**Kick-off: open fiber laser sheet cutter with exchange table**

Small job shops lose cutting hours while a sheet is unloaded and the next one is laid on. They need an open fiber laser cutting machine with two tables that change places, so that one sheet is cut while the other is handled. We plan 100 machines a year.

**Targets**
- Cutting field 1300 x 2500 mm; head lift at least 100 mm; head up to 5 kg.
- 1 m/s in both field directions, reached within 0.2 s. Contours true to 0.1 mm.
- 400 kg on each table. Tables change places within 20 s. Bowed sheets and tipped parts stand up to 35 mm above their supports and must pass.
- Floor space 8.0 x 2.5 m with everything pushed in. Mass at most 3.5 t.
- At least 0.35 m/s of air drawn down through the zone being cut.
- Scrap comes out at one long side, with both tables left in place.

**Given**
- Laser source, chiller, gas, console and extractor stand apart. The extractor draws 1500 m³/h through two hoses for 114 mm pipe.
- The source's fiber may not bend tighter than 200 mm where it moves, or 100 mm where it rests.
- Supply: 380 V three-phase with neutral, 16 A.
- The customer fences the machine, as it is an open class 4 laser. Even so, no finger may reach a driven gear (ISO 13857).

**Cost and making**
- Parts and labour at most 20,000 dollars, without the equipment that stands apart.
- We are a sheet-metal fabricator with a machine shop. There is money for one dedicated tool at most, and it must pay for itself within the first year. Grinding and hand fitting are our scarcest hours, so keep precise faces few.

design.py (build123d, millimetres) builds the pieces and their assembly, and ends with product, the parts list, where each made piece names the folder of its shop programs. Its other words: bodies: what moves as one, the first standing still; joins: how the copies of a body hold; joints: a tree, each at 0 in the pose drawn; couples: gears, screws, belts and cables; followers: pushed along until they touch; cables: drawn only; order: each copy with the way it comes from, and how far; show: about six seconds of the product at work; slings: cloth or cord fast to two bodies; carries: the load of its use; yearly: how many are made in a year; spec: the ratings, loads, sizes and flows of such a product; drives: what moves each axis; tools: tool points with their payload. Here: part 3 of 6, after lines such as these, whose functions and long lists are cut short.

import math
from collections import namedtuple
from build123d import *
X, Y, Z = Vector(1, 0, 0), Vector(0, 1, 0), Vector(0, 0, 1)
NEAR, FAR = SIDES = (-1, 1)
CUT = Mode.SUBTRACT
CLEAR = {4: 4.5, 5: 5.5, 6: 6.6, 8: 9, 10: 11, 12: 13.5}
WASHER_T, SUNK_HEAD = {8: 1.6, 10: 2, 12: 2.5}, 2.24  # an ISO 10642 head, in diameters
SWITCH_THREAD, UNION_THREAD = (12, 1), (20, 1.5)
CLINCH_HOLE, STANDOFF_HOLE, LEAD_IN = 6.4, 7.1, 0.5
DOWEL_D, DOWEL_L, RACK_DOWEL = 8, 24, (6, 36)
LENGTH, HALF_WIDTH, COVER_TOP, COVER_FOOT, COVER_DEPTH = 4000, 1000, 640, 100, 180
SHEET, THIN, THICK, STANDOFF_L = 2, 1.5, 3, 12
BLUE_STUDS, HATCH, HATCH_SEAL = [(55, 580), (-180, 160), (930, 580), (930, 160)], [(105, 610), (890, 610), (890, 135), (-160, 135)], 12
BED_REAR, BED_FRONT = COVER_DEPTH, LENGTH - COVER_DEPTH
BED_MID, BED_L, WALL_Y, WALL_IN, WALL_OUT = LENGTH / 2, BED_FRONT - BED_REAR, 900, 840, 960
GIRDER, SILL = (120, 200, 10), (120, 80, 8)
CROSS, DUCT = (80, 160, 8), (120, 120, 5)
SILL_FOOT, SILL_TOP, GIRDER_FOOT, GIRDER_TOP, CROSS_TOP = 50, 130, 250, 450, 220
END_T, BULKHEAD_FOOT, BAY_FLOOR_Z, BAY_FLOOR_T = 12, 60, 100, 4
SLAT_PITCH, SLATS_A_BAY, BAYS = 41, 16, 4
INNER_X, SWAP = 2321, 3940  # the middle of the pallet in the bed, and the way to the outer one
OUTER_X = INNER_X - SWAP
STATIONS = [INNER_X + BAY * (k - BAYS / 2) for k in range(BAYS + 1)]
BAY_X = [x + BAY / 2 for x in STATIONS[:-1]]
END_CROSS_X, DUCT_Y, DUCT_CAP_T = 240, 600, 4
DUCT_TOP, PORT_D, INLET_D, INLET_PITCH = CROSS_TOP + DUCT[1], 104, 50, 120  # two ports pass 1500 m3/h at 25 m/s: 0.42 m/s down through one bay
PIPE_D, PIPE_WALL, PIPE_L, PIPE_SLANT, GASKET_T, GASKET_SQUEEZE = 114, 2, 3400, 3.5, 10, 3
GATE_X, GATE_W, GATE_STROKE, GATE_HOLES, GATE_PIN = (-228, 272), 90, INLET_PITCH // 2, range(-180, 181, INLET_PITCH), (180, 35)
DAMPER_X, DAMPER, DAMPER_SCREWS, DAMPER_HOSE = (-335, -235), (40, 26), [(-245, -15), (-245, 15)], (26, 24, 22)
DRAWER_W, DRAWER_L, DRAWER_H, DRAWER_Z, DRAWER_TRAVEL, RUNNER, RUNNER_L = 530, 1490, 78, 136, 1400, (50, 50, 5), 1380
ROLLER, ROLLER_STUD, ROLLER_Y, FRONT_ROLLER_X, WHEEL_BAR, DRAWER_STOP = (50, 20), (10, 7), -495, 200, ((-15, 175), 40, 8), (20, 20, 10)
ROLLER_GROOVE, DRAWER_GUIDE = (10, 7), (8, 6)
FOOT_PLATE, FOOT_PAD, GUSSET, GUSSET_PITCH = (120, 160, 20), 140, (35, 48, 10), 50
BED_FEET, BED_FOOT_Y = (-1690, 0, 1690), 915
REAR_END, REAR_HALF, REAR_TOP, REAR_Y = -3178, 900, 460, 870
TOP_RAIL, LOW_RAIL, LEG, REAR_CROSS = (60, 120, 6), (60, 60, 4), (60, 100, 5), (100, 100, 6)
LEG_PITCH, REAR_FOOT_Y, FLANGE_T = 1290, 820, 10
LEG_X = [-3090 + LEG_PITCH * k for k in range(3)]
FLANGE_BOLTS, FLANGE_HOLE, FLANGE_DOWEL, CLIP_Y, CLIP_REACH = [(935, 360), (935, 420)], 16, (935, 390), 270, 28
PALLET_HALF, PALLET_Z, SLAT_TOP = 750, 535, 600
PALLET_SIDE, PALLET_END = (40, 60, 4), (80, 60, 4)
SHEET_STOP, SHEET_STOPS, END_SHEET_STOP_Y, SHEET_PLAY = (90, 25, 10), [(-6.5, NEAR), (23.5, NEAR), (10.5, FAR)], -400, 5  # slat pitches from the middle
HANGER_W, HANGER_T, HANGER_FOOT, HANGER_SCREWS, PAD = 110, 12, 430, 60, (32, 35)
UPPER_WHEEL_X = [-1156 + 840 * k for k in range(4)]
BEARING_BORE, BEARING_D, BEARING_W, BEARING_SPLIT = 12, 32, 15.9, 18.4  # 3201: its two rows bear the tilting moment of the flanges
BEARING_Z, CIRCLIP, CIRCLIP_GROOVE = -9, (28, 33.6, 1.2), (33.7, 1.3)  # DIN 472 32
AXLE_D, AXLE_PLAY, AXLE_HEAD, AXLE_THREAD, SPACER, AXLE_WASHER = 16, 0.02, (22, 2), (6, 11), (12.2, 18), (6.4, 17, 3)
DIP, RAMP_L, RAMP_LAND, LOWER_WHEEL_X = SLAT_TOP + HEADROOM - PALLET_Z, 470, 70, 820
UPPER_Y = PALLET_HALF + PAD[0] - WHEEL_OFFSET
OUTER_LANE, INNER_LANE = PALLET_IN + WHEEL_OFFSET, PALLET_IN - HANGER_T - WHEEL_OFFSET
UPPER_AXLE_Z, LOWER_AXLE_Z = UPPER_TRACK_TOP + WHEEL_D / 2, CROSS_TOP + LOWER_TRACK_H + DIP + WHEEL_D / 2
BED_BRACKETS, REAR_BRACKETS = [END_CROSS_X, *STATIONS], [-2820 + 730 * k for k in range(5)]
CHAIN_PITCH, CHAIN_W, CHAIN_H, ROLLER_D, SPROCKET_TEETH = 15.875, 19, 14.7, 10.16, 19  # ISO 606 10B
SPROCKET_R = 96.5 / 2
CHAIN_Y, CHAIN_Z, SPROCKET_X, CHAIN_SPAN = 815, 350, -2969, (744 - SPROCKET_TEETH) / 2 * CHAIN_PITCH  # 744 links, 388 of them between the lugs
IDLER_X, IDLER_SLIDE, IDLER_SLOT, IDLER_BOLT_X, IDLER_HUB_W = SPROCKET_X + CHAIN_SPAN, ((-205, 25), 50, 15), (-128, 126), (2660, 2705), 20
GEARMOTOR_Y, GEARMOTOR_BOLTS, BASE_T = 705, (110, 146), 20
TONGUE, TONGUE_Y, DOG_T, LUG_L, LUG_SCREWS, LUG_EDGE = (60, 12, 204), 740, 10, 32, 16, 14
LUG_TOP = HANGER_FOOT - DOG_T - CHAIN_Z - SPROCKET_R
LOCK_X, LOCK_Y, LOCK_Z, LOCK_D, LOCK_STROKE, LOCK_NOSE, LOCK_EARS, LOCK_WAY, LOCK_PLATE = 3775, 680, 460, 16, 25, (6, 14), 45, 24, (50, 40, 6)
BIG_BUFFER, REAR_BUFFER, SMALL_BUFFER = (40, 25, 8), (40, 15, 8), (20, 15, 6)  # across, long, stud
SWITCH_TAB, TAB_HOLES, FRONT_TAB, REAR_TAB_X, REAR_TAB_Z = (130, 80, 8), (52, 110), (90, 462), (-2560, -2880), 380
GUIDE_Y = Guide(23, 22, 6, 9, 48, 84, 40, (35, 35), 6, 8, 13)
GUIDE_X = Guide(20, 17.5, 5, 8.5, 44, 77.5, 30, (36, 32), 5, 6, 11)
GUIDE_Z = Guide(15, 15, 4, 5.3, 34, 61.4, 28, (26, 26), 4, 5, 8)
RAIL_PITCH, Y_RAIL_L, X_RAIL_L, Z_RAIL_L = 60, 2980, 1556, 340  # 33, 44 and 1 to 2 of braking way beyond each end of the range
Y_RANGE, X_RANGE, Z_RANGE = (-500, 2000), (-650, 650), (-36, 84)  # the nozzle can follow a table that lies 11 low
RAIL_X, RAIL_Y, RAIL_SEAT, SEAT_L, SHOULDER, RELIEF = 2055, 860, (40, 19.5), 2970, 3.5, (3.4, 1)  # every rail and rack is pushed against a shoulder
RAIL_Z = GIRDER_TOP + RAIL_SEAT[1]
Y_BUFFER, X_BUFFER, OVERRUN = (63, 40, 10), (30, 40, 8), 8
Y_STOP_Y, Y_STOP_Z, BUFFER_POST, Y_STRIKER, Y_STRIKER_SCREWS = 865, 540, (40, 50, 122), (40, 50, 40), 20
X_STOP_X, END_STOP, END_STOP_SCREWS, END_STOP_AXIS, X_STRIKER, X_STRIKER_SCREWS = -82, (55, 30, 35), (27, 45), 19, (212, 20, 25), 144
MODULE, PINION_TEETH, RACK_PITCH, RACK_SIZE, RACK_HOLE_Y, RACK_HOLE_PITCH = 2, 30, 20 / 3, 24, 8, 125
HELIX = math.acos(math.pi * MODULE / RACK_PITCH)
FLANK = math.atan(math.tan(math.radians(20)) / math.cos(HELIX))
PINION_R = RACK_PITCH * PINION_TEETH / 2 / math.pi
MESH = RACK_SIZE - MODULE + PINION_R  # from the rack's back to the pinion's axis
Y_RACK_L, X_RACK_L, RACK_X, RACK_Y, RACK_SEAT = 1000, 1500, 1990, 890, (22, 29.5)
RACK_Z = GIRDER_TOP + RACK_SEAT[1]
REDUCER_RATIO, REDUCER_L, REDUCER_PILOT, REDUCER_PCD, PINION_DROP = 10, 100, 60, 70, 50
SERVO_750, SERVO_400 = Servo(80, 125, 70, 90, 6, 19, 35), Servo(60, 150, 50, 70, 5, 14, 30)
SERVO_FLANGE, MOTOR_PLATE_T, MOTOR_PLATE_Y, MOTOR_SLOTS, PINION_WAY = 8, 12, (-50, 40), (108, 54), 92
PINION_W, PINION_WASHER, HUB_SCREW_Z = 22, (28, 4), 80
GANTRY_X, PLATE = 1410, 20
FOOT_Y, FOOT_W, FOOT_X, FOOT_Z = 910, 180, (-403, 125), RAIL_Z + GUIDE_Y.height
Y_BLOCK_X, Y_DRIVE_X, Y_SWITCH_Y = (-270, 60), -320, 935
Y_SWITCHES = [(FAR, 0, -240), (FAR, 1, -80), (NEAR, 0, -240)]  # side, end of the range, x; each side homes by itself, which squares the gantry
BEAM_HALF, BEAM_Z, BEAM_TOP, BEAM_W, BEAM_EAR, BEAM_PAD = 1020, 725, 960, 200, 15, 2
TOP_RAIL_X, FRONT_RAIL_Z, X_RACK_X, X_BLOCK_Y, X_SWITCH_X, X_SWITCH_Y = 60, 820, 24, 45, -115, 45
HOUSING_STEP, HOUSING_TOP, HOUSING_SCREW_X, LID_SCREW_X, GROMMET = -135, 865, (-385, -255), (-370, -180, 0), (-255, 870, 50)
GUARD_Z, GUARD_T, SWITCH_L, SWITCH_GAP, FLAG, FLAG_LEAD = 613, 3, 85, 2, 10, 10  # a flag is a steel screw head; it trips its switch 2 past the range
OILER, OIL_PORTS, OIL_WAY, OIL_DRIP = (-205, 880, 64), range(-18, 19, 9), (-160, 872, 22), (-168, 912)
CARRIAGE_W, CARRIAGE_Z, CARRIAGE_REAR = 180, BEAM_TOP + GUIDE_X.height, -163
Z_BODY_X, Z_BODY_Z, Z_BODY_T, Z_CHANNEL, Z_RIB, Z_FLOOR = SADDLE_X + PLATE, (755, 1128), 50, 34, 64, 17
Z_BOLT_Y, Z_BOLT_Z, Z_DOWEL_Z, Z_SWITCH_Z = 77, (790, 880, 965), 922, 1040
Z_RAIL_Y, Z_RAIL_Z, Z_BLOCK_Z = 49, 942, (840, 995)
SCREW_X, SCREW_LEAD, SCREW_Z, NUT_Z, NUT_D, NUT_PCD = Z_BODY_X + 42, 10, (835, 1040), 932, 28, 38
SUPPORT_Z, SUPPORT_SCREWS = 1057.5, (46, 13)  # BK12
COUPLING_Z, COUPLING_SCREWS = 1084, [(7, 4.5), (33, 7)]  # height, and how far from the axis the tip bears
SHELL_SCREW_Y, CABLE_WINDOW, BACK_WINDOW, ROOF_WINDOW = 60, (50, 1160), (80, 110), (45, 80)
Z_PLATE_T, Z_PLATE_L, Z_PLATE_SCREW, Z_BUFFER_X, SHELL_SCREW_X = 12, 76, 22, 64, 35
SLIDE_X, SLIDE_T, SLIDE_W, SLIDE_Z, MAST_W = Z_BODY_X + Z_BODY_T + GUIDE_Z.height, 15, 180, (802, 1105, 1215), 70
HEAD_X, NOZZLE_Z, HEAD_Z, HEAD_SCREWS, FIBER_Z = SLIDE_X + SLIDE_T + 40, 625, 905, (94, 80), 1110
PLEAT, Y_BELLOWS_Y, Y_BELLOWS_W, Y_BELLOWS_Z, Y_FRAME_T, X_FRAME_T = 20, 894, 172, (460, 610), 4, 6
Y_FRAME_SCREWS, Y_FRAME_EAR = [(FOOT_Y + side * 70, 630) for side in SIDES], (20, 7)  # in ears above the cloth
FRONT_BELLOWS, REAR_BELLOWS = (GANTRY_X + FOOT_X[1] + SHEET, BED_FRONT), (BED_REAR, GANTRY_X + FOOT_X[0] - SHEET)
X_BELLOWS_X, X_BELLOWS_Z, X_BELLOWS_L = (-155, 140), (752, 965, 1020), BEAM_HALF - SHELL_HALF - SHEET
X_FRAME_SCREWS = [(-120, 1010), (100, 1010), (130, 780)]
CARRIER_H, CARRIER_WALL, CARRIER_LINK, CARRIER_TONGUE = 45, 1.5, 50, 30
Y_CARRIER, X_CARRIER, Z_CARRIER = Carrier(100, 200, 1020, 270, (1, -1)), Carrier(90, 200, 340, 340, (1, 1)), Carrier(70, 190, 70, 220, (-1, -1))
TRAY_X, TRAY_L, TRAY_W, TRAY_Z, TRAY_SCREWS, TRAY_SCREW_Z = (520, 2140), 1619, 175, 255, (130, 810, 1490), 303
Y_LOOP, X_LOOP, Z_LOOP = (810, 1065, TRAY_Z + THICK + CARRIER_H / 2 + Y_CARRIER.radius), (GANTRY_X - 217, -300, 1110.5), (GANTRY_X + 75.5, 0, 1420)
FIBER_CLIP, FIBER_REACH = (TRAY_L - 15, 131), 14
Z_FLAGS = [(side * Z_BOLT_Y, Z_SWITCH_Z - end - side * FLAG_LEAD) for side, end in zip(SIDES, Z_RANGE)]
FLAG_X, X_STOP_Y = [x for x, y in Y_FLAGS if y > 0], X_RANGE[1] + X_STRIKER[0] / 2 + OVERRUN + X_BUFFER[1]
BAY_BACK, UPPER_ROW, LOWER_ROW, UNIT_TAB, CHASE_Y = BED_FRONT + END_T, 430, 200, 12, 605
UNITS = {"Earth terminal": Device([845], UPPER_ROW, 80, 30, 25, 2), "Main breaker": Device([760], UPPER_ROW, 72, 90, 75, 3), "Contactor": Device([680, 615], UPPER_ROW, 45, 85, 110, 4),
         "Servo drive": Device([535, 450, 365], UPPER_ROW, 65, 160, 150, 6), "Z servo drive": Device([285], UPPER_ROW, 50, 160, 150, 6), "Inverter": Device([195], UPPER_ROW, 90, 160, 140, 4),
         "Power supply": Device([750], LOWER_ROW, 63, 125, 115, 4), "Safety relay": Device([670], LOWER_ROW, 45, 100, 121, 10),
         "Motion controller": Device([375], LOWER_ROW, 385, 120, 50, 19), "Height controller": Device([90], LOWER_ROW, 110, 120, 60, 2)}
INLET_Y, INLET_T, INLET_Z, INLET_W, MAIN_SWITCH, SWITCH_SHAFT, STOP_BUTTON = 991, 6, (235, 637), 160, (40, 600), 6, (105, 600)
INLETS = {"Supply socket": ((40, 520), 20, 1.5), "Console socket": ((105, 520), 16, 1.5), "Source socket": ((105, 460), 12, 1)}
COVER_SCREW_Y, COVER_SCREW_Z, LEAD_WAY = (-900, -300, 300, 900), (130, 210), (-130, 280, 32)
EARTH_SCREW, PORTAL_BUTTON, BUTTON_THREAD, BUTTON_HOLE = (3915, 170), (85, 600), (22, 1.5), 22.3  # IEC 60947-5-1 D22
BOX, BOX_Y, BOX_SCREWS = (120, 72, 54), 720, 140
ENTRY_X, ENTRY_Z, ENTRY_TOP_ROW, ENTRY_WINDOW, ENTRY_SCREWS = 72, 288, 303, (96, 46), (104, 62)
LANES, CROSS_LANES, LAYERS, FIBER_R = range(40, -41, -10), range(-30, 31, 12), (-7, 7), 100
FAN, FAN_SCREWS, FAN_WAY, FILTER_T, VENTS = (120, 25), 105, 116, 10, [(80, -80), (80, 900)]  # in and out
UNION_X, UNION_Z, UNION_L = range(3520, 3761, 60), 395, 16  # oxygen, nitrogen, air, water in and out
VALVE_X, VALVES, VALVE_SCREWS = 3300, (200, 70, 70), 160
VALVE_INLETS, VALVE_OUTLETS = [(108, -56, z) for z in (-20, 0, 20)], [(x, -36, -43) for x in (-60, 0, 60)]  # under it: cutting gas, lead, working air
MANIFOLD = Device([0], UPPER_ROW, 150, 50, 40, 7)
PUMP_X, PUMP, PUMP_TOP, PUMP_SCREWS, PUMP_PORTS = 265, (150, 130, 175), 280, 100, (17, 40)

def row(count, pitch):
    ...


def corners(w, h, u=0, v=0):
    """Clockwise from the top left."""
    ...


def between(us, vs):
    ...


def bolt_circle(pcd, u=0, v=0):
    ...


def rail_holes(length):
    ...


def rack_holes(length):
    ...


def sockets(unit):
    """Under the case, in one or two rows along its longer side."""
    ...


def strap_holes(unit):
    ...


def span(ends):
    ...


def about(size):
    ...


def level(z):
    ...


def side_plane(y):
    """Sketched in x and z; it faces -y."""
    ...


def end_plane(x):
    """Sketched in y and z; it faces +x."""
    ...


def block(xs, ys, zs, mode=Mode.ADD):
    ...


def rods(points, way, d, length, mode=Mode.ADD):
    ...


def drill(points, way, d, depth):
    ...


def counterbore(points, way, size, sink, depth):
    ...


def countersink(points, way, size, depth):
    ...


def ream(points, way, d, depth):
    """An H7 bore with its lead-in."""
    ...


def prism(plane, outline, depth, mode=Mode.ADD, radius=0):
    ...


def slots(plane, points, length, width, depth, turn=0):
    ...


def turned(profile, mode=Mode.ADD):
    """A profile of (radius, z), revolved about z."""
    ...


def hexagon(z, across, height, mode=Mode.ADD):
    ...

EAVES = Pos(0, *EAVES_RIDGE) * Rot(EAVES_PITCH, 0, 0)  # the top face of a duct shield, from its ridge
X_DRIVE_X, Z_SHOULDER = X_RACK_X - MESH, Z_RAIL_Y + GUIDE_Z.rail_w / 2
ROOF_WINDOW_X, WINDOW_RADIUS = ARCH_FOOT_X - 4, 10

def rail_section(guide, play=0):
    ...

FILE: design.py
def guide_rail(guide, length):
    points = [(x, 0, guide.rail_h) for x in rail_holes(length)]
    with BuildPart() as part:
        prism(end_plane(-length / 2), rail_section(guide), length)
        counterbore(points, -Z, guide.screw, guide.sink, guide.rail_h)
    return part.part


def guide_block(guide):
    """A steel body between two end caps with wiper seals; z = 0 is the rail's foot."""
    with BuildPart() as part:
        block(about(0.7 * guide.block_l), about(guide.block_w), (5, guide.height))
        block(about(guide.block_l), about(guide.block_w - 2), (5, guide.height - 1))
        prism(end_plane(-guide.block_l / 2), rail_section(guide, 0.03), guide.block_l, CUT)
        drill([(x, y, guide.height) for x, y in corners(*guide.holes)], -Z, guide.thread, guide.depth)
    return part.part


def make_y_rail():
    return guide_rail(GUIDE_Y, Y_RAIL_L)


def make_x_rail():
    return guide_rail(GUIDE_X, X_RAIL_L)


def make_z_rail():
    return guide_rail(GUIDE_Z, Z_RAIL_L)


def make_y_block():
    return guide_block(GUIDE_Y)


def make_x_block():
    return guide_block(GUIDE_X)


def make_z_block():
    return guide_block(GUIDE_Z)


def rack(length):
    """Its back is on y = 0 and its teeth point to +y; half way up, a gap lies at x = 0."""
    line, lean = RACK_SIZE - MODULE, RACK_SIZE * math.tan(HELIX)
    gap = [(side * (RACK_PITCH / 4 + k * MODULE * math.tan(FLANK)), line + k * MODULE) for side, k in ((-1, 1), (-1, -1.25), (1, -1.25), (1, 1))]
    teeth = [(x + u - lean / 2, v) for x in row(2 * round(length / RACK_PITCH / 2) + 5, RACK_PITCH) for u, v in gap]
    with BuildPart() as part:
        with BuildSketch():
            Polygon((teeth[0][0], 0), (teeth[-1][0], 0), *teeth[::-1], align=None)
        extrude(amount=math.hypot(lean, RACK_SIZE), dir=Vector(lean, 0, RACK_SIZE).normalized())
        block(about(length), (-1, RACK_SIZE + 1), (-1, RACK_SIZE + 1), Mode.INTERSECT)
        counterbore([(x, RACK_HOLE_Y, RACK_SIZE) for x in rack_holes(length)], -Z, 6, 8, RACK_SIZE)
        ream([(0, RACK_HOLE_Y, RACK_SIZE)], -Z, RACK_DOWEL[0], RACK_SIZE)
    return part.part


def make_y_rack():
    return rack(Y_RACK_L)


def make_x_rack():
    return rack(X_RACK_L)


def make_pinion():
    """Shrunk onto the reducer's keyed shaft, and drawn against its shoulder by an end screw; z = 0 is the middle of its teeth."""
    base, twist = PINION_R * math.cos(FLANK), math.degrees(PINION_W * math.tan(HELIX) / PINION_R)

    def half_tooth(r):
        angle = math.acos(min(base / r, 1))
        return (RACK_PITCH / 4 - 0.04) / PINION_R + math.tan(FLANK) - FLANK - math.tan(angle) + angle

    radii = [PINION_R + k * MODULE for k in (-1.25, -0.6, 0, 0.5, 1)]
    flanks = [(r, -half_tooth(r)) for r in radii] + [(r, half_tooth(r)) for r in radii[::-1]]
    with BuildPart() as part:
        with BuildSketch(level(-PINION_W / 2), mode=Mode.PRIVATE) as teeth:
            turns = [math.radians(360 * k / PINION_TEETH - 90 - twist / 2) for k in range(PINION_TEETH)]
            Polygon(*[(r * math.cos(turn + a), r * math.sin(turn + a)) for turn in turns for r, a in flanks], align=None)
        add(Solid.extrude_linear_with_rotation(teeth.sketch.face(), (0, 0, -PINION_W / 2), (0, 0, PINION_W), twist))
        rods([(0, 0, PINION_W / 2)], Z, 42, 34)
        ream([(0, 0, PINION_W / 2 + 34)], -Z, 20, PINION_W + 34)
        block(about(6), (0, 12.8), (-PINION_W / 2, PINION_W / 2 + 34), CUT)
        drill([(0, 0, -PINION_W / 2)], Z, PINION_WASHER[0] + 1, PINION_WASHER[1])
    return part.part


def make_pinion_washer():
    d, t = PINION_WASHER
    with BuildPart() as part:
        rods([(0, 0, 0)], -Z, d, t)
        countersink([(0, 0, 0)], -Z, 6, t)
    return part.part


def make_reducer_case():
    """Size 80 planetary: output face on z = 0, adapter for an 80 frame servo on top."""
    with BuildPart() as part:
        turned([(0, -3), (REDUCER_PILOT / 2 - 0.5, -3), (REDUCER_PILOT / 2 - 0.015, -2.5), (REDUCER_PILOT / 2 - 0.015, 0), (40, 0), (40, 65), (0, 65)])
        prism(level(65), corners(SERVO_750.square, SERVO_750.square), REDUCER_L - 65, radius=6)
        turned([(0, -3), (12.55, -3), (12.55, 25), (26, 25), (26, REDUCER_L - 4), (SERVO_750.pilot / 2, REDUCER_L - 4), (SERVO_750.pilot / 2, REDUCER_L), (0, REDUCER_L)], CUT)
        drill([(x, y, 0) for x, y in bolt_circle(REDUCER_PCD)], Z, 6, 11)
        drill([(x, y, REDUCER_L) for x, y in bolt_circle(SERVO_750.pcd)], -Z, 6, 15)
        drill([(40, 0, HUB_SCREW_Z)], -X, 10, 20)  # the key's way to the input hub
    return part.part


SHAFT_END = PINION_WASHER[1] + 0.5 - PINION_DROP - PINION_W / 2


def make_reducer_output():
    """Planet carrier and shaft 20 k6, with a tight key and a tapped centre."""
    with BuildPart() as part:
        turned([(0, SHAFT_END), (9.5, SHAFT_END), (10.006, SHAFT_END + 0.5), (10.006, -5), (12.5, -5), (12.5, 25.1), (25, 25.1), (25, 52), (0, 52)])
        block(about(6), (0, 12.5), (SHAFT_END + 4, -10))
        drill([(0, 0, SHAFT_END)], Z, 6, 18)
    return part.part


def make_reducer_input():
    """Sun shaft with its keyed hub."""
    with BuildPart() as part:
        turned([(0, 52.5), (6, 52.5), (6, 60), (20, 60), (20, REDUCER_L - 6), (0, REDUCER_L - 6)])
        drill([(0, 0, REDUCER_L)], -Z, SERVO_750.shaft, SERVO_750.shaft_l + 1)
        block(about(6), (0, 12.3), (REDUCER_L - SERVO_750.shaft_l - 1, REDUCER_L), CUT)
        drill([(20, 0, HUB_SCREW_Z)], -X, 6, 15)
    return part.part


def servo_plugs(servo):
    """Power and encoder socket, on the +x side."""
    return [(servo.square / 2 + 12, -10, servo.length - 42), (servo.square / 2 + 12, 10, servo.length - 12)]


def servo_case(servo):
    """Flange, stator, brake if it has one, and encoder cap; the flange's face is z = 0."""
    with BuildPart() as part:
        prism(level(0), corners(servo.square, servo.square), servo.length - 28, radius=6)
        drill([(x, y, SERVO_FLANGE) for x, y in bolt_circle(servo.pcd + 10)], Z, 2 * servo.screw + 13, servo.length)
        rods([(0, 0, servo.length - 28)], Z, servo.square - 8, 28)
        rods([(0, 0, 0)], -Z, servo.pilot - 0.03, 3)
        chamfer(part.faces().sort_by(Axis.Z)[0].edges(), LEAD_IN)
        for x, y, z in servo_plugs(servo):
            block((x - 26, x + 9), (y - 9, y + 9), (z - 14, z))
        drill([(x, y, 0) for x, y in bolt_circle(servo.pcd)], Z, CLEAR[servo.screw], SERVO_FLANGE)
        drill([(0, 0, -3)], Z, servo.shaft + 0.06, servo.length - 10)
        drill([(0, 0, 15)], Z, servo.square / 2 + 1, 65)
    return part.part


def servo_rotor(servo):
    with BuildPart() as part:
        rods([(0, 0, -servo.shaft_l)], Z, servo.shaft - 0.02, servo.shaft_l + servo.length - 15)
        chamfer(part.faces().sort_by(Axis.Z)[0].edges(), LEAD_IN)
        rods([(0, 0, 15.1)], Z, servo.square / 2, 64.8)
        block(about(servo.screw - 0.02), (0, servo.shaft / 2 + 2), (3 - servo.shaft_l, -8))
    return part.part


def make_servo_stator():
    return servo_case(SERVO_750)


def make_servo_rotor():
    return servo_rotor(SERVO_750)


def make_z_servo_stator():
    return servo_case(SERVO_400)


def make_z_servo_rotor():
    return servo_rotor(SERVO_400)


def make_ball_screw():
    # 16 x 10, its end machined for a BK12 unit; z = 0 is the shoulder. The ball track is left plain
    with BuildPart() as part:
        turned([(0, -span(SCREW_Z)), (7, -span(SCREW_Z)), (8, 1 - span(SCREW_Z)), (8, 0), (6, 0), (6, 42), (4.99, 42), (4.99, 58.5), (4.5, 59), (0, 59)])
        block((COUPLING_SCREWS[0][1], 8), about(10), (46, 59), CUT)  # a flat for the coupling's screw
    return part.part


def make_ball_nut():
    with BuildPart() as part:
        rods([(0, 0, 0)], Z, 48, 10)
        block(about(40), about(50), (0, 10), Mode.INTERSECT)
        rods([(0, 0, 0)], -Z, NUT_D - 0.03, 47)
        drill([(0, 0, 10)], -Z, 16.06, 57)
        drill([(x, y, 0) for x, y in bolt_circle(NUT_PCD)], Z, CLEAR[5], 10)
    return part.part


def make_screw_support():
    """BK12: 60 wide, centre height 25, with the outer rings of two angular-contact bearings."""
    with BuildPart() as part:
        block((-25, 7.5), about(60), about(25))
        block((0, 18), about(34), about(25))
        turned([(0, -12.5), (9.55, -12.5), (9.55, -8), (11.05, -8), (11.05, 8), (9.55, 8), (9.55, 12.5), (0, 12.5)], CUT)
        drill([(-25, y, z) for y, z in corners(*SUPPORT_SCREWS)], X, CLEAR[6], 33)
    return part.part


def make_support_sleeve():
    """The unit's inner rings, spacers and lock nut."""
    with BuildPart() as part:
        turned([(0, -17.5), (9.5, -17.5), (9.5, -7.95), (11, -7.95), (11, 7.95), (9.5, 7.95), (9.5, 16), (0, 16)])
        prism(level(16), corners(19, 19), 8, radius=3)
        drill([(0, 0, -17.5)], Z, 11.99, 42)
    return part.part


def make_coupling():
    """Bores 10 and 14, the second with a keyway."""
    with BuildPart() as part:
        turned([(5, 0), (16, 0), (16, 15), (13, 16), (13, 24), (16, 25), (16, 40), (7, 40), (7, 20), (5, 20)])
        block(about(5), (0, -9.3), (20, 40), CUT)
        drill([(16, 0, z) for z, _ in COUPLING_SCREWS], -X, 5, 14)
    return part.part


def sprocket_teeth():
    """About z, 9 wide."""
    with BuildSketch() as sketch:
        Circle(SPROCKET_R + 3.3)
        with PolarLocations(SPROCKET_R, SPROCKET_TEETH):
            Circle(ROLLER_D / 2 + 0.1, mode=CUT)
    extrude(sketch.sketch, 4.5, both=True)


def make_drive_sprocket():
    with BuildPart() as part:
        sprocket_teeth()
        rods([(0, 0, 0)], Z, 50, 28)
        drill([(0, 0, -4.5)], Z, 25, 33)
        block(about(8), (0, -15.8), (-4.5, 28), CUT)
        drill([(0, 25, 19)], -Y, 6, 18)
    return part.part


def make_idler_sprocket():
    with BuildPart() as part:
        sprocket_teeth()
        drill([(0, 0, -4.5)], Z, 22.06, 9)
    return part.part


def make_idler_hub():
    with BuildPart() as part:
        turned(between((6.1, 11), about(IDLER_HUB_W)))
    return part.part


def make_roller_chain():
    # Drawn as one band with a groove for the teeth
    with BuildPart() as part:
        with BuildSketch(side_plane(0)):
            SlotCenterToCenter(CHAIN_SPAN, 2 * SPROCKET_R + CHAIN_H)
            SlotCenterToCenter(CHAIN_SPAN, 2 * SPROCKET_R - CHAIN_H, mode=CUT)
        extrude(amount=CHAIN_W / 2, both=True)
        with BuildSketch(side_plane(0)):
            SlotCenterToCenter(CHAIN_SPAN, 2 * (SPROCKET_R + 3.3))
        extrude(amount=9.65 / 2, both=True, mode=CUT)
    return part.part


def make_chain_lug():
    """An attachment link of the chain."""
    with BuildPart() as part:
        block(about(LUG_L), about(CHAIN_W), (CHAIN_H / 2, LUG_TOP))
        drill([(x, 0, 0) for x in about(LUG_SCREWS)], Z, 6, LUG_TOP)
    return part.part


GEARMOTOR_FOOT, GEARMOTOR_BOX = CROSS_TOP + BASE_T - CHAIN_Z, (210, -135, -63)


def make_gearmotor_case():
    """Size 63 worm box on feet, with a braked 90 frame motor; the origin is on the output axis."""
    with BuildPart() as part:
        prism(side_plane(52), between(about(144), (GEARMOTOR_FOOT + 6, 72)), 104, radius=22)
        block(about(144), about(176), (GEARMOTOR_FOOT, GEARMOTOR_FOOT + 12))
        rods([(0, -56, 0)], Y, 95, 112)
        for x, d, length in ((60, 90, 30), (90, 140, 20), (110, 165, 210), (320, 172, 100)):
            rods([(x, 0, -63)], X, d, length)
        x, y, z = GEARMOTOR_BOX
        block((x - 50, x + 50), (y, -60), (z - 45, z + 45))
        drill([(x, y, GEARMOTOR_FOOT) for x, y in corners(*GEARMOTOR_BOLTS)], Z, CLEAR[10], 12)
        drill([(0, -40, 0)], Y, 25.06, 100)
        drill([(0, -15, 0)], Y, 100, 30)
    return part.part


def make_gearmotor_shaft():
    end = CHAIN_Y - GEARMOTOR_Y + 5
    with BuildPart() as part:
        rods([(0, -39, 0)], Y, 24.98, end + 39)
        chamfer(part.faces().sort_by(Axis.Y)[-1].edges(), 1)
        rods([(0, -14.9, 0)], Y, 99, 29.8)
        block(about(7.98), (end - 36, end - 3), (-15.5, 0))
    return part.part

def make_lock_cylinder():
    """The origin is on the rod's axis, level with the ears."""
    back = BED_FRONT - LOCK_X
    with BuildPart() as part:
        prism(level(-40), between((-25, back), about(56)), 75, radius=4)
        block((back - 10, back), about(2 * LOCK_EARS + 20), about(30))
        drill([(back, side * LOCK_EARS, 0) for side in SIDES], -X, CLEAR[6], 10)
        turned([(0, -30), (16, -30), (16, -20 + LOCK_STROKE), (LOCK_D / 2, -20 + LOCK_STROKE), (LOCK_D / 2, 35), (0, 35)], CUT)
    return part.part


def make_lock_pin():
    """Piston and hardened rod, 0.08 under the pallet's slot; its nose draws in a pallet that has stopped 6 off."""
    r, piston, tip = LOCK_D / 2 - 0.04, LOCK_STROKE - 30, PALLET_Z + 15 - LOCK_Z
    with BuildPart() as part:
        turned([(0, piston), (15.95, piston), (15.95, piston + 10), (r, piston + 10), (r, tip - LOCK_NOSE[1]), (r - LOCK_NOSE[0], tip), (0, tip)])
    return part.part


def make_damper_cylinder():
    """A flat block with an elbow for a twin hose; turned over, it serves the near side. The rod's axis is x."""
    (rear, front), (w, h) = DAMPER_X, DAMPER
    with BuildPart() as part:
        prism(end_plane(rear), corners(w, h), front - rear, radius=2)
        block((rear + 10, rear + 25), (0, DAMPER_HOSE[0] + 6), about(12))
        drill([(rear + 10, 0, 0)], X, 20, GATE_STROKE + 10)
        drill([(front, 0, 0)], -X, 10.06, 30)
        drill([(x, y, h / 2) for x, y in DAMPER_SCREWS], -Z, CLEAR[5], h)
    return part.part


def make_damper_rod():
    piston = DAMPER_X[0] + 10
    with BuildPart() as part:
        rods([(piston, 0, 0)], X, 19.9, 10)
        rods([(piston, 0, 0)], X, 10, GATE_X[0] - piston)
        drill([(GATE_X[0], 0, 0)], -X, 5, 10)
    return part.part


# Bought: head, bellows, carriers and electrics

HEAD_PORTS = {"water in": (-20, -27), "water out": (-20, 27), "gas": (20, -27), "height": (20, 27)}
HEAD_TOP = 975


def make_cutting_head():
    """From the nozzle's tip up: ceramic ring, locking ring, sensor body, window drawers, lens holder and QBH fiber socket."""
    top, lugs = HEAD_TOP - NOZZLE_Z, corners(*HEAD_SCREWS, 0, HEAD_Z - NOZZLE_Z)
    with BuildPart() as part:
        turned([(0, 0), (2, 0), (13, 10), (13, 15), (15, 15), (15, 22), (20, 22), (20, 34), (18, 34), (24, 48), (33, 48), (33, 85), (0, 85)])
        prism(level(85), corners(80, 78), top - 85, radius=5)
        turned([(0, top), (21, top), (21, top + 42), (14, top + 46), (14, top + 85), (7, top + 100), (6, FIBER_Z - NOZZLE_Z), (0, FIBER_Z - NOZZLE_Z)])
        for y, z in lugs:
            prism(end_plane(-40), corners(26, 20, y - math.copysign(4, y), z), 8, radius=4)
        drill([(-40, y, z) for y, z in lugs], X, CLEAR[6], 8)
        for z in (105, 132, 159, 186):
            prism(end_plane(40), corners(64, 22, 0, z), 3, radius=3)
            rods([(43, side * 25, z) for side in SIDES], X, 8, 4)
        rods([(x, y, top) for x, y in HEAD_PORTS.values()], Z, 13, 18)
        drill([(0, 0, 0)], Z, 1.5, 20)
    return part.part


def pleats(plane, section, length, count):
    """Folded cloth along the plane's normal; section(inset) gives the line of the cloth."""
    folds = [section(inset) + section(inset + 1.5)[::-1] for inset in (PLEAT - 1.5, 0)]
    add(Solid.make_loft([plane.offset(length * k / (2 * count)) * Wire.make_polygon(folds[k % 2]) for k in range(2 * count + 1)], ruled=True))


def way_bellows(length):
    # Over rail, rack and buffer; 80 pleats of 20 open to 2900 and shut to 240. +y is outward. The stiffeners that ride on the rail are left out
    half, high, (ear_w, ear_rim) = Y_BELLOWS_W / 2, span(Y_BELLOWS_Z), Y_FRAME_EAR
    ears = [(y - Y_BELLOWS_Y, z - Y_BELLOWS_Z[0]) for y, z in Y_FRAME_SCREWS]

    def section(inset):
        return [(inset - half, 0), (inset - half, high - inset), (half - inset, high - inset), (half - inset, 0)]

    with BuildPart() as part:
        for x in (-length / 2, length / 2 - Y_FRAME_T):
            prism(end_plane(x), section(0) + section(PLEAT + 2)[::-1], Y_FRAME_T)
            for y, z in ears:
                block((x, x + Y_FRAME_T), (y - ear_w / 2, y + ear_w / 2), (high - PLEAT, z + ear_rim))
            drill([(x, y, z) for y, z in ears], X, CLEAR[5], Y_FRAME_T)
        pleats(end_plane(Y_FRAME_T - length / 2), section, length - 2 * Y_FRAME_T, 80)
    return part.part


def make_pleated_bellows_front():
    return way_bellows(span(FRONT_BELLOWS))


def make_pleated_bellows_rear():
    return way_bellows(span(REAR_BELLOWS))


def beam_bellows_section(inset):
    (rear, front), (foot, lip, top) = X_BELLOWS_X, [z - BEAM_TOP for z in X_BELLOWS_Z]
    return [(rear + inset, lip), (rear + inset, top - inset), (front - inset, top - inset), (front - inset, foot)]


def make_pleated_bellows_beam():
    """Over the beam's top and front; 45 pleats open to 1630 and shut to 160."""
    with BuildPart() as part:
        pleats(side_plane(X_BELLOWS_L / 2 - X_FRAME_T), beam_bellows_section, X_BELLOWS_L - 2 * X_FRAME_T, 45)
    return part.part


def make_bellows_frame():
    """A beam bellows comes with one at each end."""
    with BuildPart() as part:
        prism(side_plane(X_FRAME_T / 2), beam_bellows_section(0) + beam_bellows_section(PLEAT)[::-1], X_FRAME_T)
        drill([(x, X_FRAME_T / 2, z - BEAM_TOP) for x, z in X_FRAME_SCREWS], -Y, 5, X_FRAME_T)
    return part.part


def carrier_ends(carrier):
    """For the fixed and the moving end: the straight length, the y of the face that is screwed down, and the way that this face looks."""
    return [(length, run * (carrier.radius + wall * CARRIER_H / 2), run * wall) for length, run, wall in zip((carrier.fixed, carrier.moving), SIDES, carrier.walls)]


def cable_carrier(carrier):
    # The bend lies about z toward -x; the fixed run is at -y. The hinged links are drawn as one thin shell, without dividers and tie combs
    w, r = carrier.width, carrier.radius

    def band(height):
        with BuildSketch() as sketch:
            Circle(r + height / 2)
            Circle(r - height / 2, mode=CUT)
            Rectangle(2 * r, 4 * r, align=(Align.MIN, Align.CENTER), mode=CUT)
            for run, length in zip(SIDES, (carrier.fixed, carrier.moving)):
                with Locations((0, run * r)):
                    Rectangle(length, height, align=(Align.MIN, Align.CENTER))
        return sketch.sketch

    count = round(math.pi * r / CARRIER_LINK)
    links = [Rot(0, 0, 180 * (k + 0.5) / count) * Pos(0, r) for k in range(count)]
    links += [Pos(CARRIER_LINK * (k + 0.5), run * r) for run, length in zip(SIDES, (carrier.fixed, carrier.moving)) for k in range(length // CARRIER_LINK)]
    with BuildPart() as part:
        extrude(band(CARRIER_H), w / 2, both=True)
        extrude(band(CARRIER_H - 2 * CARRIER_WALL), w / 2 - CARRIER_WALL, both=True, mode=CUT)
        with Locations(*links):
            Box(6, CARRIER_H + 4, w - 12, mode=CUT)  # the gaps between the links' lids
        for length, y, way in carrier_ends(carrier):
            block((length, length + CARRIER_TONGUE), (y, y - way * CARRIER_WALL), about(w))
            drill([(length + CARRIER_TONGUE / 2, y, z) for z in about(w - 24)], Y * -way, CLEAR[5], CARRIER_WALL)
    return part.part


def make_cable_drag_chain_long():
    return cable_carrier(Y_CARRIER)


def make_cable_drag_chain_cross():
    return cable_carrier(X_CARRIER)


def make_cable_drag_chain_top():
    return cable_carrier(Z_CARRIER)


def unit_case(unit):
    """A case on a back strap, with keyed sockets under it. The origin is the middle of its lower rear edge."""
    prism(level(0), between((0, unit.d), about(unit.w)), unit.h, radius=3)
    block((0, THICK), about(24), (-3 * UNIT_TAB, unit.h + 2 * UNIT_TAB))
    drill([(0, 0, z) for z in strap_holes(unit)], X, CLEAR[5], THICK)
    for x, y in sockets(unit):
        prism(level(-8), [(x - 8, y - 8), (x + 8, y - 8), (x + 8, y + 4), (x + 4, y + 8), (x - 8, y + 8)], 8)


def switchgear(name):
    unit = UNITS[name]
    with BuildPart() as part:
        unit_case(unit)
        block((unit.d, unit.d + 6), about(unit.w - 16), (0.35 * unit.h, 0.65 * unit.h))
    return part.part


def power_unit(name):
    """With a display, and cooling ribs down one side."""
    unit = UNITS[name]
    with BuildPart() as part:
        unit_case(unit)
        block((unit.d - 1, unit.d), about(unit.w - 16), (unit.h - 35, unit.h - 12), CUT)
        with Locations(*[(unit.d / 2 + x, unit.w / 2, unit.h / 2) for x in row(8, 10)]):
            Box(5, 24, unit.h, mode=CUT)
    return part.part


def make_main_breaker():
    return switchgear("Main breaker")


def make_earth_terminal():
    return switchgear("Earth terminal")


def make_contactor():
    return switchgear("Contactor")


def make_safety_relay():
    return switchgear("Safety relay")


def make_motion_controller():
    return switchgear("Motion controller")


def make_height_controller():
    return switchgear("Height controller")


def make_power_supply():
    return power_unit("Power supply")


def make_servo_drive():
    return power_unit("Servo drive")


def make_z_servo_drive():
    return power_unit("Z servo drive")


def make_inverter():
    return power_unit("Inverter")


def make_valve_block():
    """The origin is the middle of its back, which is screwed to the gas box."""
    w, d, h = VALVES
    with BuildPart() as part:
        prism(side_plane(0), corners(w, h), d, radius=3)
        rods([(x, -d, 0) for x in row(4, 45)], -Y, 32, 45)  # solenoids
        rods(VALVE_INLETS, -X, 14, 8)
        rods(VALVE_OUTLETS, Z, 14, 8)
        drill([(x, 0, 0) for x in about(VALVE_SCREWS)], -Y, 6, 10)
    return part.part


def make_air_manifold():
    with BuildPart() as part:
        unit_case(MANIFOLD)
        rods([(MANIFOLD.d, y, MANIFOLD.h / 2) for y in row(BAYS + 1, 26)], X, 20, 20)  # solenoids
    return part.part


def make_oil_pump():
    """A clear tank on a back plate, filled from outside. The origin is the middle of its top rear edge."""
    (w, d, h), screw_z = PUMP, TRAY_SCREW_Z - PUMP_TOP
    with BuildPart() as part:
        prism(level(-h), between(about(w), (0, d)), h, radius=8)
        block(about(PUMP_SCREWS + 24), (0, THICK), (0, screw_z + 12))
        drill([(x, 0, screw_z) for x in about(PUMP_SCREWS)], Y, CLEAR[6], THICK)
        rods([(0, d - 35, 0)], Z, 40, 18)  # filler cap
        rods([(-30, d, -40)], Y, 42, 15)  # gauge
        rods([(w / 2, y, TRAY_Z + 10 - PUMP_TOP) for y in PUMP_PORTS], X, 12, 8)
    return part.part


def make_oil_distributor():
    with BuildPart() as part:
        block(about(18), about(OILER[2] + 14), (0, 12))
        rods([(0, y, 12) for y in OIL_PORTS], Z, 8, 14)
        drill([(0, y, 0) for y in about(OILER[2])], Z, CLEAR[5], 12)
    return part.part


def fitting(size, thread_l, d, length, bore):
    """z = 0 is the outer face of the wall that it goes through."""
    hexagon(0, size + 7, 6)
    rods([(0, 0, 0)], -Z, size, thread_l)
    rods([(0, 0, 6)], Z, d, length)
    drill([(0, 0, 6 + length)], -Z, bore, length - 4)


def panel_socket(name):
    _, size, _ = INLETS[name]
    with BuildPart() as part:
        fitting(size, 2 * INLET_T, size + 3, size + 4, size - 1)
        block(about(3), (size / 2 - 2.5, size / 2), (10, size + 8))  # key
    return part.part


def make_supply_socket():
    return panel_socket("Supply socket")


def make_console_socket():
    return panel_socket("Console socket")


def make_source_socket():
    return panel_socket("Source socket")


def make_hose_union():
    with BuildPart() as part:
        fitting(UNION_THREAD[0], UNION_L, 16, 18, 8)
    return part.part


def make_main_switch_bezel():
    """Its barrel goes through the inlet plate and screws into the switch; z = 0 is the plate's outer face."""
    with BuildPart() as part:
        prism(level(0), corners(48, 48), 5, radius=4)
        rods([(0, 0, 0)], -Z, BUTTON_THREAD[0], INLET_T + 10)
        drill([(0, 0, 5)], -Z, 2 * SWITCH_SHAFT, INLET_T + 15)
    return part.part


def make_main_switch_knob():
    # It turns the switch's square shaft, whose detent holds it on or off; the shaft is drawn round and at rest
    with BuildPart() as part:
        rods([(0, 0, 5)], Z, 42, 12)
        prism(level(17), corners(40, 12), 16, radius=5)
        rods([(0, 0, 5)], -Z, 2 * SWITCH_SHAFT - 0.05, 10)
        drill([(0, 0, -5)], Z, SWITCH_SHAFT, 18)
    return part.part


def make_main_switch():
    with BuildPart() as part:
        prism(level(0), corners(46, 46), 50, radius=3)
        drill([(0, 0, 0)], Z, BUTTON_THREAD[0], 14)
        rods([(0, 0, 14)], -Z, SWITCH_SHAFT - 0.05, 32)
    return part.part


def make_cable_clamp():
    # A split frame whose soft inserts grip and seal each line where it leaves the bay, drawn in one with a slot for each row
    rows = [Y_LOOP[2] - Y_CARRIER.radius + layer for layer in LAYERS] + [ENTRY_TOP_ROW]
    with BuildPart() as part:
        prism(side_plane(0), corners(*[size + 14 for size in ENTRY_SCREWS]), 16, radius=5)
        slots(side_plane(0), [(0, z - ENTRY_Z) for z in rows], 90, 10, 16)
        drill([(x, 0, z) for x, z in corners(*ENTRY_SCREWS)], -Y, 5, 12)
    return part.part


def p_clip(reach, w, h):
    """Screwed down at the origin; its loop stands over the lines."""
    with BuildPart() as part:
        block(about(16), (-8, reach + w / 2 + THIN), (0, THIN))
        block(about(16), (reach - w / 2 - THIN, reach + w / 2 + THIN), (0, h + 2 * THIN))
        fillet(part.faces().sort_by(Axis.Z)[-1].edges().filter_by(Axis.X), 4)
        prism(end_plane(-8), corners(w, h, reach, THIN + h / 2), 16, CUT, radius=3)
        drill([(0, 0, 0)], Z, CLEAR[6], THIN)
    return part.part


def make_cable_clip():
    return p_clip(CLIP_REACH, 34, 10)


def make_fiber_clip():
    return p_clip(FIBER_REACH, 7, 7)


def make_proximity_switch():
    """Its face is z = 0, its socket at the other end."""
    with BuildPart() as part:
        rods([(0, 0, 0)], Z, SWITCH_THREAD[0], SWITCH_L)
        chamfer(part.edges().filter_by(GeomType.CIRCLE), LEAD_IN)
    return part.part


def make_stop_button():
    """Mushroom, collar and a threaded barrel with two contacts; z = 0 is the wall's face."""
    with BuildPart() as part:
        turned([(0, 0), (15, 0), (15, 10), (10, 12), (10, 18), (20, 18), (20, 30), (0, 30)])
        fillet(part.faces().sort_by(Axis.Z)[-1].edges(), 7)
        rods([(0, 0, 0)], -Z, BUTTON_THREAD[0], 14)
        rods([(0, 0, 0)], -Z, 18, 36)
    return part.part


def make_button_box():
    """A stop button and the hold-to-run button of the exchange, with two glands under them; z = 0 is its back."""
    w, h, d = BOX
    with BuildPart() as part:
        prism(level(0), corners(w, h), d, radius=6)
        prism(level(0), corners(BOX_SCREWS + 16, 24), THICK, radius=4)
        drill([(x, 0, 0) for x in about(BOX_SCREWS)], Z, CLEAR[5], THICK)
        rods([(x, 0, d) for x in about(w / 2)], Z, 28, 12)
        rods([(-w / 4, 0, d + 12)], Z, 40, 14)
        fillet(part.faces().sort_by(Axis.Z)[-1].edges(), 7)
        rods([(x, -h / 2, d / 2) for x in about(w / 2)], -Y, 16, 14)
    return part.part


def make_fan():
    # Frame, motor and impeller in one
    size, high = FAN
    with BuildPart() as part:
        prism(level(0), corners(size, size), high, radius=7)
        drill([(0, 0, 0)], Z, FAN_WAY, high)
        drill([(x, y, 0) for x, y in corners(FAN_SCREWS, FAN_SCREWS)], Z, CLEAR[4], high)
        rods([(0, 0, 2)], Z, 42, high - 2)
        for w, h in ((size, 5), (5, size)):
            block(about(w), about(h), (high - 3, high))
        with PolarLocations(37, 7):
            with Locations((0, 0, 12)):
                Box(38, 26, 1.5, rotation=(35, 0, 0))
    return part.part


def make_air_filter():
    # Hangs under the bay's floor, where its fleece slides out to the front; the fleece is drawn as a grille
    with BuildPart() as part:
        prism(level(-FILTER_T), corners(FAN[0] + 6, FAN[0] + 6), FILTER_T, radius=7)
        drill([(0, 0, 0)], -Z, FAN_WAY, FILTER_T / 2)
        slots(level(-FILTER_T), [(x, 0) for x in row(12, 7)], 90, 5, FILTER_T / 2, 90)
        drill([(x, y, 0) for x, y in corners(FAN_SCREWS, FAN_SCREWS)], -Z, 4, FILTER_T)
    return part.part


def make_hatch_seal():
    # A hollow profile that the blue panel squeezes by 2; drawn solid and at its free height
    with BuildPart() as part:
        with BuildSketch(end_plane(0)) as sketch:
            Polygon(*HATCH, align=None)
            hatch = fillet(sketch.vertices(), 20)
            offset(amount=HATCH_SEAL)
            add(hatch, mode=CUT)
        extrude(sketch.sketch, HATCH_SEAL / 2, both=True)
    return part.part


def grommet(hole, wall):
    r = hole / 2
    with BuildPart() as part:
        turned([(r - 3, 2), (r + 2, 2), (r + 2, 0), (r, 0), (r, -wall), (r + 1, -wall), (r - 1, -wall - 3), (r - 3, -wall - 3)])
    return part.part


def make_grommet():
    return grommet(GROMMET[2], SHEET)


def make_bulkhead_grommet():
    """Its skin closes round four leads."""
    with BuildPart() as part:
        add(grommet(LEAD_WAY[2], END_T))
        rods([(0, 0, 0)], Z, LEAD_WAY[2], 2)
        drill([(x, y, 0) for x, y in corners(10, 10)], Z, 5, 2)
    return part.part


def window_grommet(w, h):
    with BuildPart() as part:
        for z, t, grow in ((0, THIN, 3), (-SHEET, SHEET, 0), (-SHEET - THIN, THIN, 1)):
            prism(level(z), corners(w + 2 * grow, h + 2 * grow), t, radius=WINDOW_RADIUS + grow)
        prism(level(-5), corners(w - 4, h - 4), 10, CUT, radius=WINDOW_RADIUS - 2)
    return part.part


def make_roof_grommet():
    return window_grommet(*ROOF_WINDOW)


def make_back_grommet():
    return window_grommet(*BACK_WINDOW)


# Bought: small parts

def make_levelling_foot():
    """A square pad with a swivelling M20 stud."""
    with BuildPart() as part:
        prism(level(0), corners(FOOT_PAD, FOOT_PAD), 8, radius=8)
        hexagon(8, 30, 8)
        rods([(0, 0, 16)], Z, 20, 60)
    return part.part


def make_drawer_wheel_stud():
    """z = 0 is the face that it seats on."""
    (size, length), w = ROLLER_STUD, ROLLER[1]
    with BuildPart() as part:
        turned([(0, -length), (size / 2, -length), (size / 2, 0), (10, 0), (10, 1.95), (8, 1.95), (8, w - 0.95), (10, w - 0.95), (10, w + 2), (0, w + 2)])
        hexagon(w + 2, 6, -6, CUT)
    return part.part


def make_drawer_wheel():
    (d, w), (wide, deep) = ROLLER, ROLLER_GROOVE
    near, far = (2 + w / 2 + z for z in about(wide))
    with BuildPart() as part:
        turned([(8.03, 2), (d / 2, 2), (d / 2, near), (d / 2 - deep, near), (d / 2 - deep, far), (d / 2, far), (d / 2, w + 2), (10.5, w + 2), (10.5, w - 1), (8.03, w - 1)])
    return part.part


def buffer(size):
    d, length, stud = size
    with BuildPart() as part:
        rods([(0, 0, 0)], Z, d, length)
        fillet(part.faces().sort_by(Axis.Z)[-1].edges(), 2)
        rods([(0, 0, 0)], -Z, stud, stud + 2)
    return part.part


def make_pallet_buffer():
    return buffer(BIG_BUFFER)


def make_rear_buffer():
    return buffer(REAR_BUFFER)


def make_axis_buffer():
    return buffer(SMALL_BUFFER)


def make_y_buffer():
    return buffer(Y_BUFFER)


def make_x_buffer():
    return buffer(X_BUFFER)


def ring(bore, d, height, edge=0):
    with BuildPart() as part:
        turned(between((bore / 2, d / 2), (0, height)))
        if edge:
            chamfer(part.edges().filter_by(GeomType.CIRCLE), edge)
    return part.part


def make_bearing_inner_ring():
    return ring(BEARING_BORE, BEARING_SPLIT, BEARING_W, LEAD_IN)


def make_bearing_outer_ring():
    return ring(BEARING_SPLIT + 0.06, BEARING_D, BEARING_W, LEAD_IN)


def make_circlip():
    bore, d, t = CIRCLIP
    with BuildPart() as part:
        turned(between((bore / 2, d / 2), (0, t)))
        block((0, d), about(8), (0, t), CUT)
    return part.part


def make_axle_washer():
    return ring(*AXLE_WASHER)


def make_duct_gasket():
    return ring(PORT_D, PIPE_D + 10, GASKET_T)


def make_motor_plate_washer():
    return ring(8.4, 16, WASHER_T[8])


def make_tie_washer():
    return ring(8.4, 16, WASHER_T[8])


def make_gearmotor_washer():
    return ring(10.5, 20, WASHER_T[10])


def make_slide_washer():
    return ring(10.5, 20, WASHER_T[10])


def make_flange_washer():
    return ring(13, 24, WASHER_T[12])


def make_idler_washer():
    return ring(13, 24, WASHER_T[12])


def thin_nut(size, across):
    with BuildPart() as part:
        hexagon(0, across, size / 2)
        drill([(0, 0, 0)], Z, size, size / 2)
    return part.part


def make_foot_nut():
    return thin_nut(20, 30)


def make_union_nut():
    return thin_nut(UNION_THREAD[0], 30)


def make_switch_nut():
    return thin_nut(12, 18)


def make_button_nut():
    return thin_nut(BUTTON_THREAD[0], 27)


def make_earth_nut():
    # Its serrated flange holds the earth wire's ring lug, which is left out
    with BuildPart() as part:
        rods([(0, 0, 0)], Z, 11.8, 1)
        hexagon(0, 8, 5)
        drill([(0, 0, 0)], Z, 5, 5)
    return part.part


def make_clinch_nut():
    with BuildPart() as part:
        turned([(2.5, -0.9), (CLINCH_HOLE / 2, -0.9), (CLINCH_HOLE / 2, 0), (4.35, 0), (4.35, 2), (2.5, 2)])
    return part.part


def dowel(d, length):
    with BuildPart() as part:
        rods([(0, 0, 0)], Z, d, length)
        chamfer(part.edges().filter_by(GeomType.CIRCLE), d / 10)
    return part.part


def make_dowel():
    return dowel(DOWEL_D, DOWEL_L)


def make_rack_dowel():
    return dowel(*RACK_DOWEL)


def make_standoff():
    return ring(5, STANDOFF_HOLE, STANDOFF_L)


def make_gate_pin():
    """A shoulder screw: its head stands 0.5 over the gate."""
    with BuildPart() as part:
        turned([(0, -9), (2.5, -9), (3, -8.5), (3, 0), (4, 0), (4, 2.5), (6.5, 2.5), (6.5, 5.6), (0, 5.6)])
        block(about(14), about(1.6), (4, 5.6), CUT)
    return part.part


def make_screw(standard, size, length):
    """The face that bears on the work is z = 0."""
    key = {4: 3, 5: 4, 6: 5, 8: 6, 10: 8, 12: 10}[size]
    with BuildPart() as part:
        turned([(0, -length), (size / 2 - 0.5, -length), (size / 2, 0.5 - length), (size / 2, 0), (0, 0)])
        if standard == "ISO4762":
            rods([(0, 0, 0)], Z, {4: 7, 5: 8.5, 6: 10, 8: 13, 10: 16, 12: 18}[size], size)
            hexagon(size, key, -0.55 * size, CUT)
        elif standard == "ISO7380":
            r, high = {5: 4.75, 6: 5.25}[size], 0.55 * size
            turned([(0, 0), (r, 0), (r, 0.15 * high), (0.85 * r, 0.55 * high), (0.48 * r, high), (0, high)])
            hexagon(high, key - 1, -0.6 * high, CUT)
        elif standard == "ISO10642":
            r = SUNK_HEAD * size / 2
            turned([(0, 0), (r, 0), (0, -r)])
            hexagon(0, key - 1, -0.45 * size, CUT)
        elif standard == "ISO4026":
            hexagon(0, size / 2, -min(0.4 * length, size), CUT)
        else:
            turned([(0, 0), (5, 0), (5, 7.5), (10, 7.5), (10, 11.5), (0, 11.5)])  # DIN 464
    return part.part


# Places of the copies; where there are two, the near one comes first

def facing(side):
    return Rot(0, 0, 0 if side > 0 else 180)


def aimed(point, way):
    """The piece's z along way."""
    return Plane(point, z_dir=way).location


ACROSS, UPRIGHT = Rot(0, 0, 90), Rot(0, 90, 0)
GANTRY = Pos(GANTRY_X, 0, 0)
PALLETS = (INNER_X, OUTER_X)  # the lower one is in the bed, on top of its ramps
CROSS_Z, REAR_CROSS_Z, RAIL_MID = CROSS_TOP - CROSS[1] / 2, CROSS_TOP - REAR_CROSS[1] / 2, REAR_TOP - TOP_RAIL[1] / 2
FEET = [(BED_MID + x, side * BED_FOOT_Y) for side in SIDES for x in BED_FEET] + [(x, side * REAR_FOOT_Y) for side in SIDES for x in LEG_X]
LOWER_WHEELS = [(Vector(INNER_X + end * LOWER_WHEEL_X, side * lane, LOWER_AXLE_Z), Y * side * end) for side in SIDES for end, lane in ((-1, INNER_LANE), (1, OUTER_LANE))]
UPPER_WHEELS = [(Vector(OUTER_X + x, side * UPPER_Y, UPPER_AXLE_Z), Y * -side) for side in SIDES for x in UPPER_WHEEL_X]
WHEELS = LOWER_WHEELS + UPPER_WHEELS  # centre, and the way from the hanger to the wheel
DRIVES = [GANTRY * Pos(Y_DRIVE_X, side * (RACK_Y + MESH), FOOT_Z + PLATE + MOTOR_PLATE_T) * facing(side) for side in SIDES]
DRIVES += [GANTRY * Pos(X_DRIVE_X, 0, CARRIAGE_Z + PLATE + MOTOR_PLATE_T) * ACROSS]
Z_AXIS = GANTRY * Pos(SCREW_X, 0, 0)
Z_SERVO = Z_AXIS * Pos(0, 0, Z_BODY_Z[1] + Z_PLATE_T) * facing(NEAR)
Y_RAILS = [Pos(RAIL_X, side * RAIL_Y, RAIL_Z) for side in SIDES]
X_RAILS = [GANTRY * Pos(TOP_RAIL_X, 0, BEAM_TOP) * ACROSS, GANTRY * Plane((BEAM_W / 2, 0, FRONT_RAIL_Z), Y, X).location]
Z_RAILS = [GANTRY * Plane((Z_BODY_X + Z_BODY_T, side * Z_RAIL_Y, Z_RAIL_Z), Z, X).location for side in SIDES]
END_STOPS = [GANTRY * Pos(X_STOP_X, side * X_STOP_Y, BEAM_TOP - BEAM_PAD) * Rot(0, 0, 90 * side) for side in SIDES]
BUFFER_POSTS = [Pos(GANTRY_X + reach + x + end * (SHEET + OVERRUN + Y_BUFFER[1]), side * Y_STOP_Y, GIRDER_TOP) * facing(end) for side in SIDES for end, reach, x in zip(SIDES, Y_RANGE, FOOT_X)]
RACKS = [Pos(RACK_X + x, side * RACK_Y, RACK_Z) * facing(side) for side in SIDES for x in row(3, Y_RACK_L)] + [GANTRY * Pos(X_RACK_X, 0, BEAM_TOP) * ACROSS]
GATES = [Pos(x, side * DUCT_Y, DUCT_TOP) for side in SIDES for x in BAY_X]
DUCT_SHIELDS = [Pos(INNER_X, side * DUCT_Y, DUCT_TOP) * facing(side) * EAVES for side in SIDES]
ROLLERS = [Plane((x + end * reach, y, z + ROLLER[0] / 2), along, X * end).location for x in BAY_X for end in SIDES
           for reach, y, z, along in ((DRAWER_W / 2 + WHEEL_BAR[2], ROLLER_Y, SILL_TOP, Y), (FRONT_ROLLER_X, WALL_OUT + THICK + WHEEL_BAR[1] / 2, 0, Z))]
DRAWER_STOP_Y = ROLLER_Y + DRAWER_TRAVEL + math.sqrt(DRAWER_STOP[2] * (ROLLER[0] - DRAWER_STOP[2]))
# On a pallet: two stops on the field's near edge, one just beyond its far edge, and one at its front end
FIELD_STOPS = [Pos(k * SLAT_PITCH, X_RANGE[0] if side == NEAR else X_RANGE[1] + SHEET_PLAY) * Rot(0, 0, 90 * side) for k, side in SHEET_STOPS]
FIELD_STOPS += [Pos(GANTRY_X + HEAD_X + Y_RANGE[1] - INNER_X, END_SHEET_STOP_Y)]
PALLET_STOPS = [Pos(x, 0, PALLET_Z + PALLET_SIDE[1]) * stop for x in PALLETS for stop in FIELD_STOPS]
CARRIERS = {Y_CARRIER: Plane(Y_LOOP, X, -Y).location, X_CARRIER: Plane(X_LOOP, Y, X).location, Z_CARRIER: Plane(Z_LOOP, -Z, -Y).location}
CARRIER_SEATS = [place * aimed((length + CARRIER_TONGUE / 2, y, z), Y * -way) for carrier, place in CARRIERS.items() for length, y, way in carrier_ends(carrier) for z in about(carrier.width - 24)]
TABS = [Pos(BED_FRONT - SWITCH_TAB[1] / 2, side * FRONT_TAB[0], FRONT_TAB[1]) * Rot(0, 0, 90 * side) for side in SIDES]
TABS += [Pos(x, -WALL_IN, REAR_TAB_Z) * ACROSS for x in REAR_TAB_X]
# The lock nut's seat, and how far the flag is from it: three on Y, two on X, two on Z, twice "pallet in", and "slow down" for the upper and the lower pallet
SWITCHES = [*[(GANTRY * Pos(x, side * Y_SWITCH_Y, FOOT_Z + PLATE), FOOT_Z + PLATE - GIRDER_TOP - FLAG) for side, _, x in Y_SWITCHES],
            *[(GANTRY * Pos(X_SWITCH_X, side * X_SWITCH_Y, CARRIAGE_Z + PLATE), CARRIAGE_Z + PLATE - BEAM_TOP + BEAM_PAD - FLAG) for side in SIDES],
            *[(GANTRY * aimed((Z_BODY_X, y, Z_SWITCH_Z), -X), SLIDE_X - Z_BODY_X - FLAG) for y, _ in Z_FLAGS],
            *[(tab * aimed((TAB_HOLES[hole], 0, 0), -Z), z - tab.position.Z) for tab, hole, z in zip(TABS, (1, 1, 0, 1), (PALLET_Z, PALLET_Z, HANGER_FOOT, PALLET_Z - DIP))]]
BUTTONS = [(Vector(BAY_BACK + STOP_BUTTON[0], INLET_Y + INLET_T, STOP_BUTTON[1]), INLET_T), (Vector(PORTAL_BUTTON[0], HALF_WIDTH, PORTAL_BUTTON[1]), SHEET)]  # seat, wall

at = {
    "Pleated bellows front": [Pos(sum(FRONT_BELLOWS) / 2, side * Y_BELLOWS_Y, Y_BELLOWS_Z[0]) * facing(side) for side in SIDES],
    "Pleated bellows rear": [Pos(sum(REAR_BELLOWS) / 2, side * Y_BELLOWS_Y, Y_BELLOWS_Z[0]) * facing(side) for side in SIDES],
    "Pleated bellows beam": [GANTRY * Pos(0, side * (BEAM_HALF - X_BELLOWS_L / 2), BEAM_TOP) for side in SIDES],
    "Bellows frame": [GANTRY * Pos(0, side * (BEAM_HALF - y), BEAM_TOP) for y in (X_FRAME_T / 2, X_BELLOWS_L - X_FRAME_T / 2) for side in SIDES],
    "Cable drag chain long": [CARRIERS[Y_CARRIER]],
    "Cable drag chain cross": [CARRIERS[X_CARRIER]],
    "Cable drag chain top": [CARRIERS[Z_CARRIER]],

    "Sill": [Pos(BED_MID, side * WALL_Y, SILL_TOP - SILL[1] / 2) * facing(side) for side in SIDES],
    "Post": [Pos(x, side * WALL_Y, (SILL_TOP + GIRDER_FOOT) / 2) * UPRIGHT for side in SIDES for x in BED_BRACKETS],
    "Girder": [Pos(BED_MID, side * WALL_Y, GIRDER_TOP - GIRDER[1] / 2) * facing(side) for side in SIDES],
    "Cross member": [Pos(x, 0, CROSS_Z) * ACROSS for x in STATIONS],
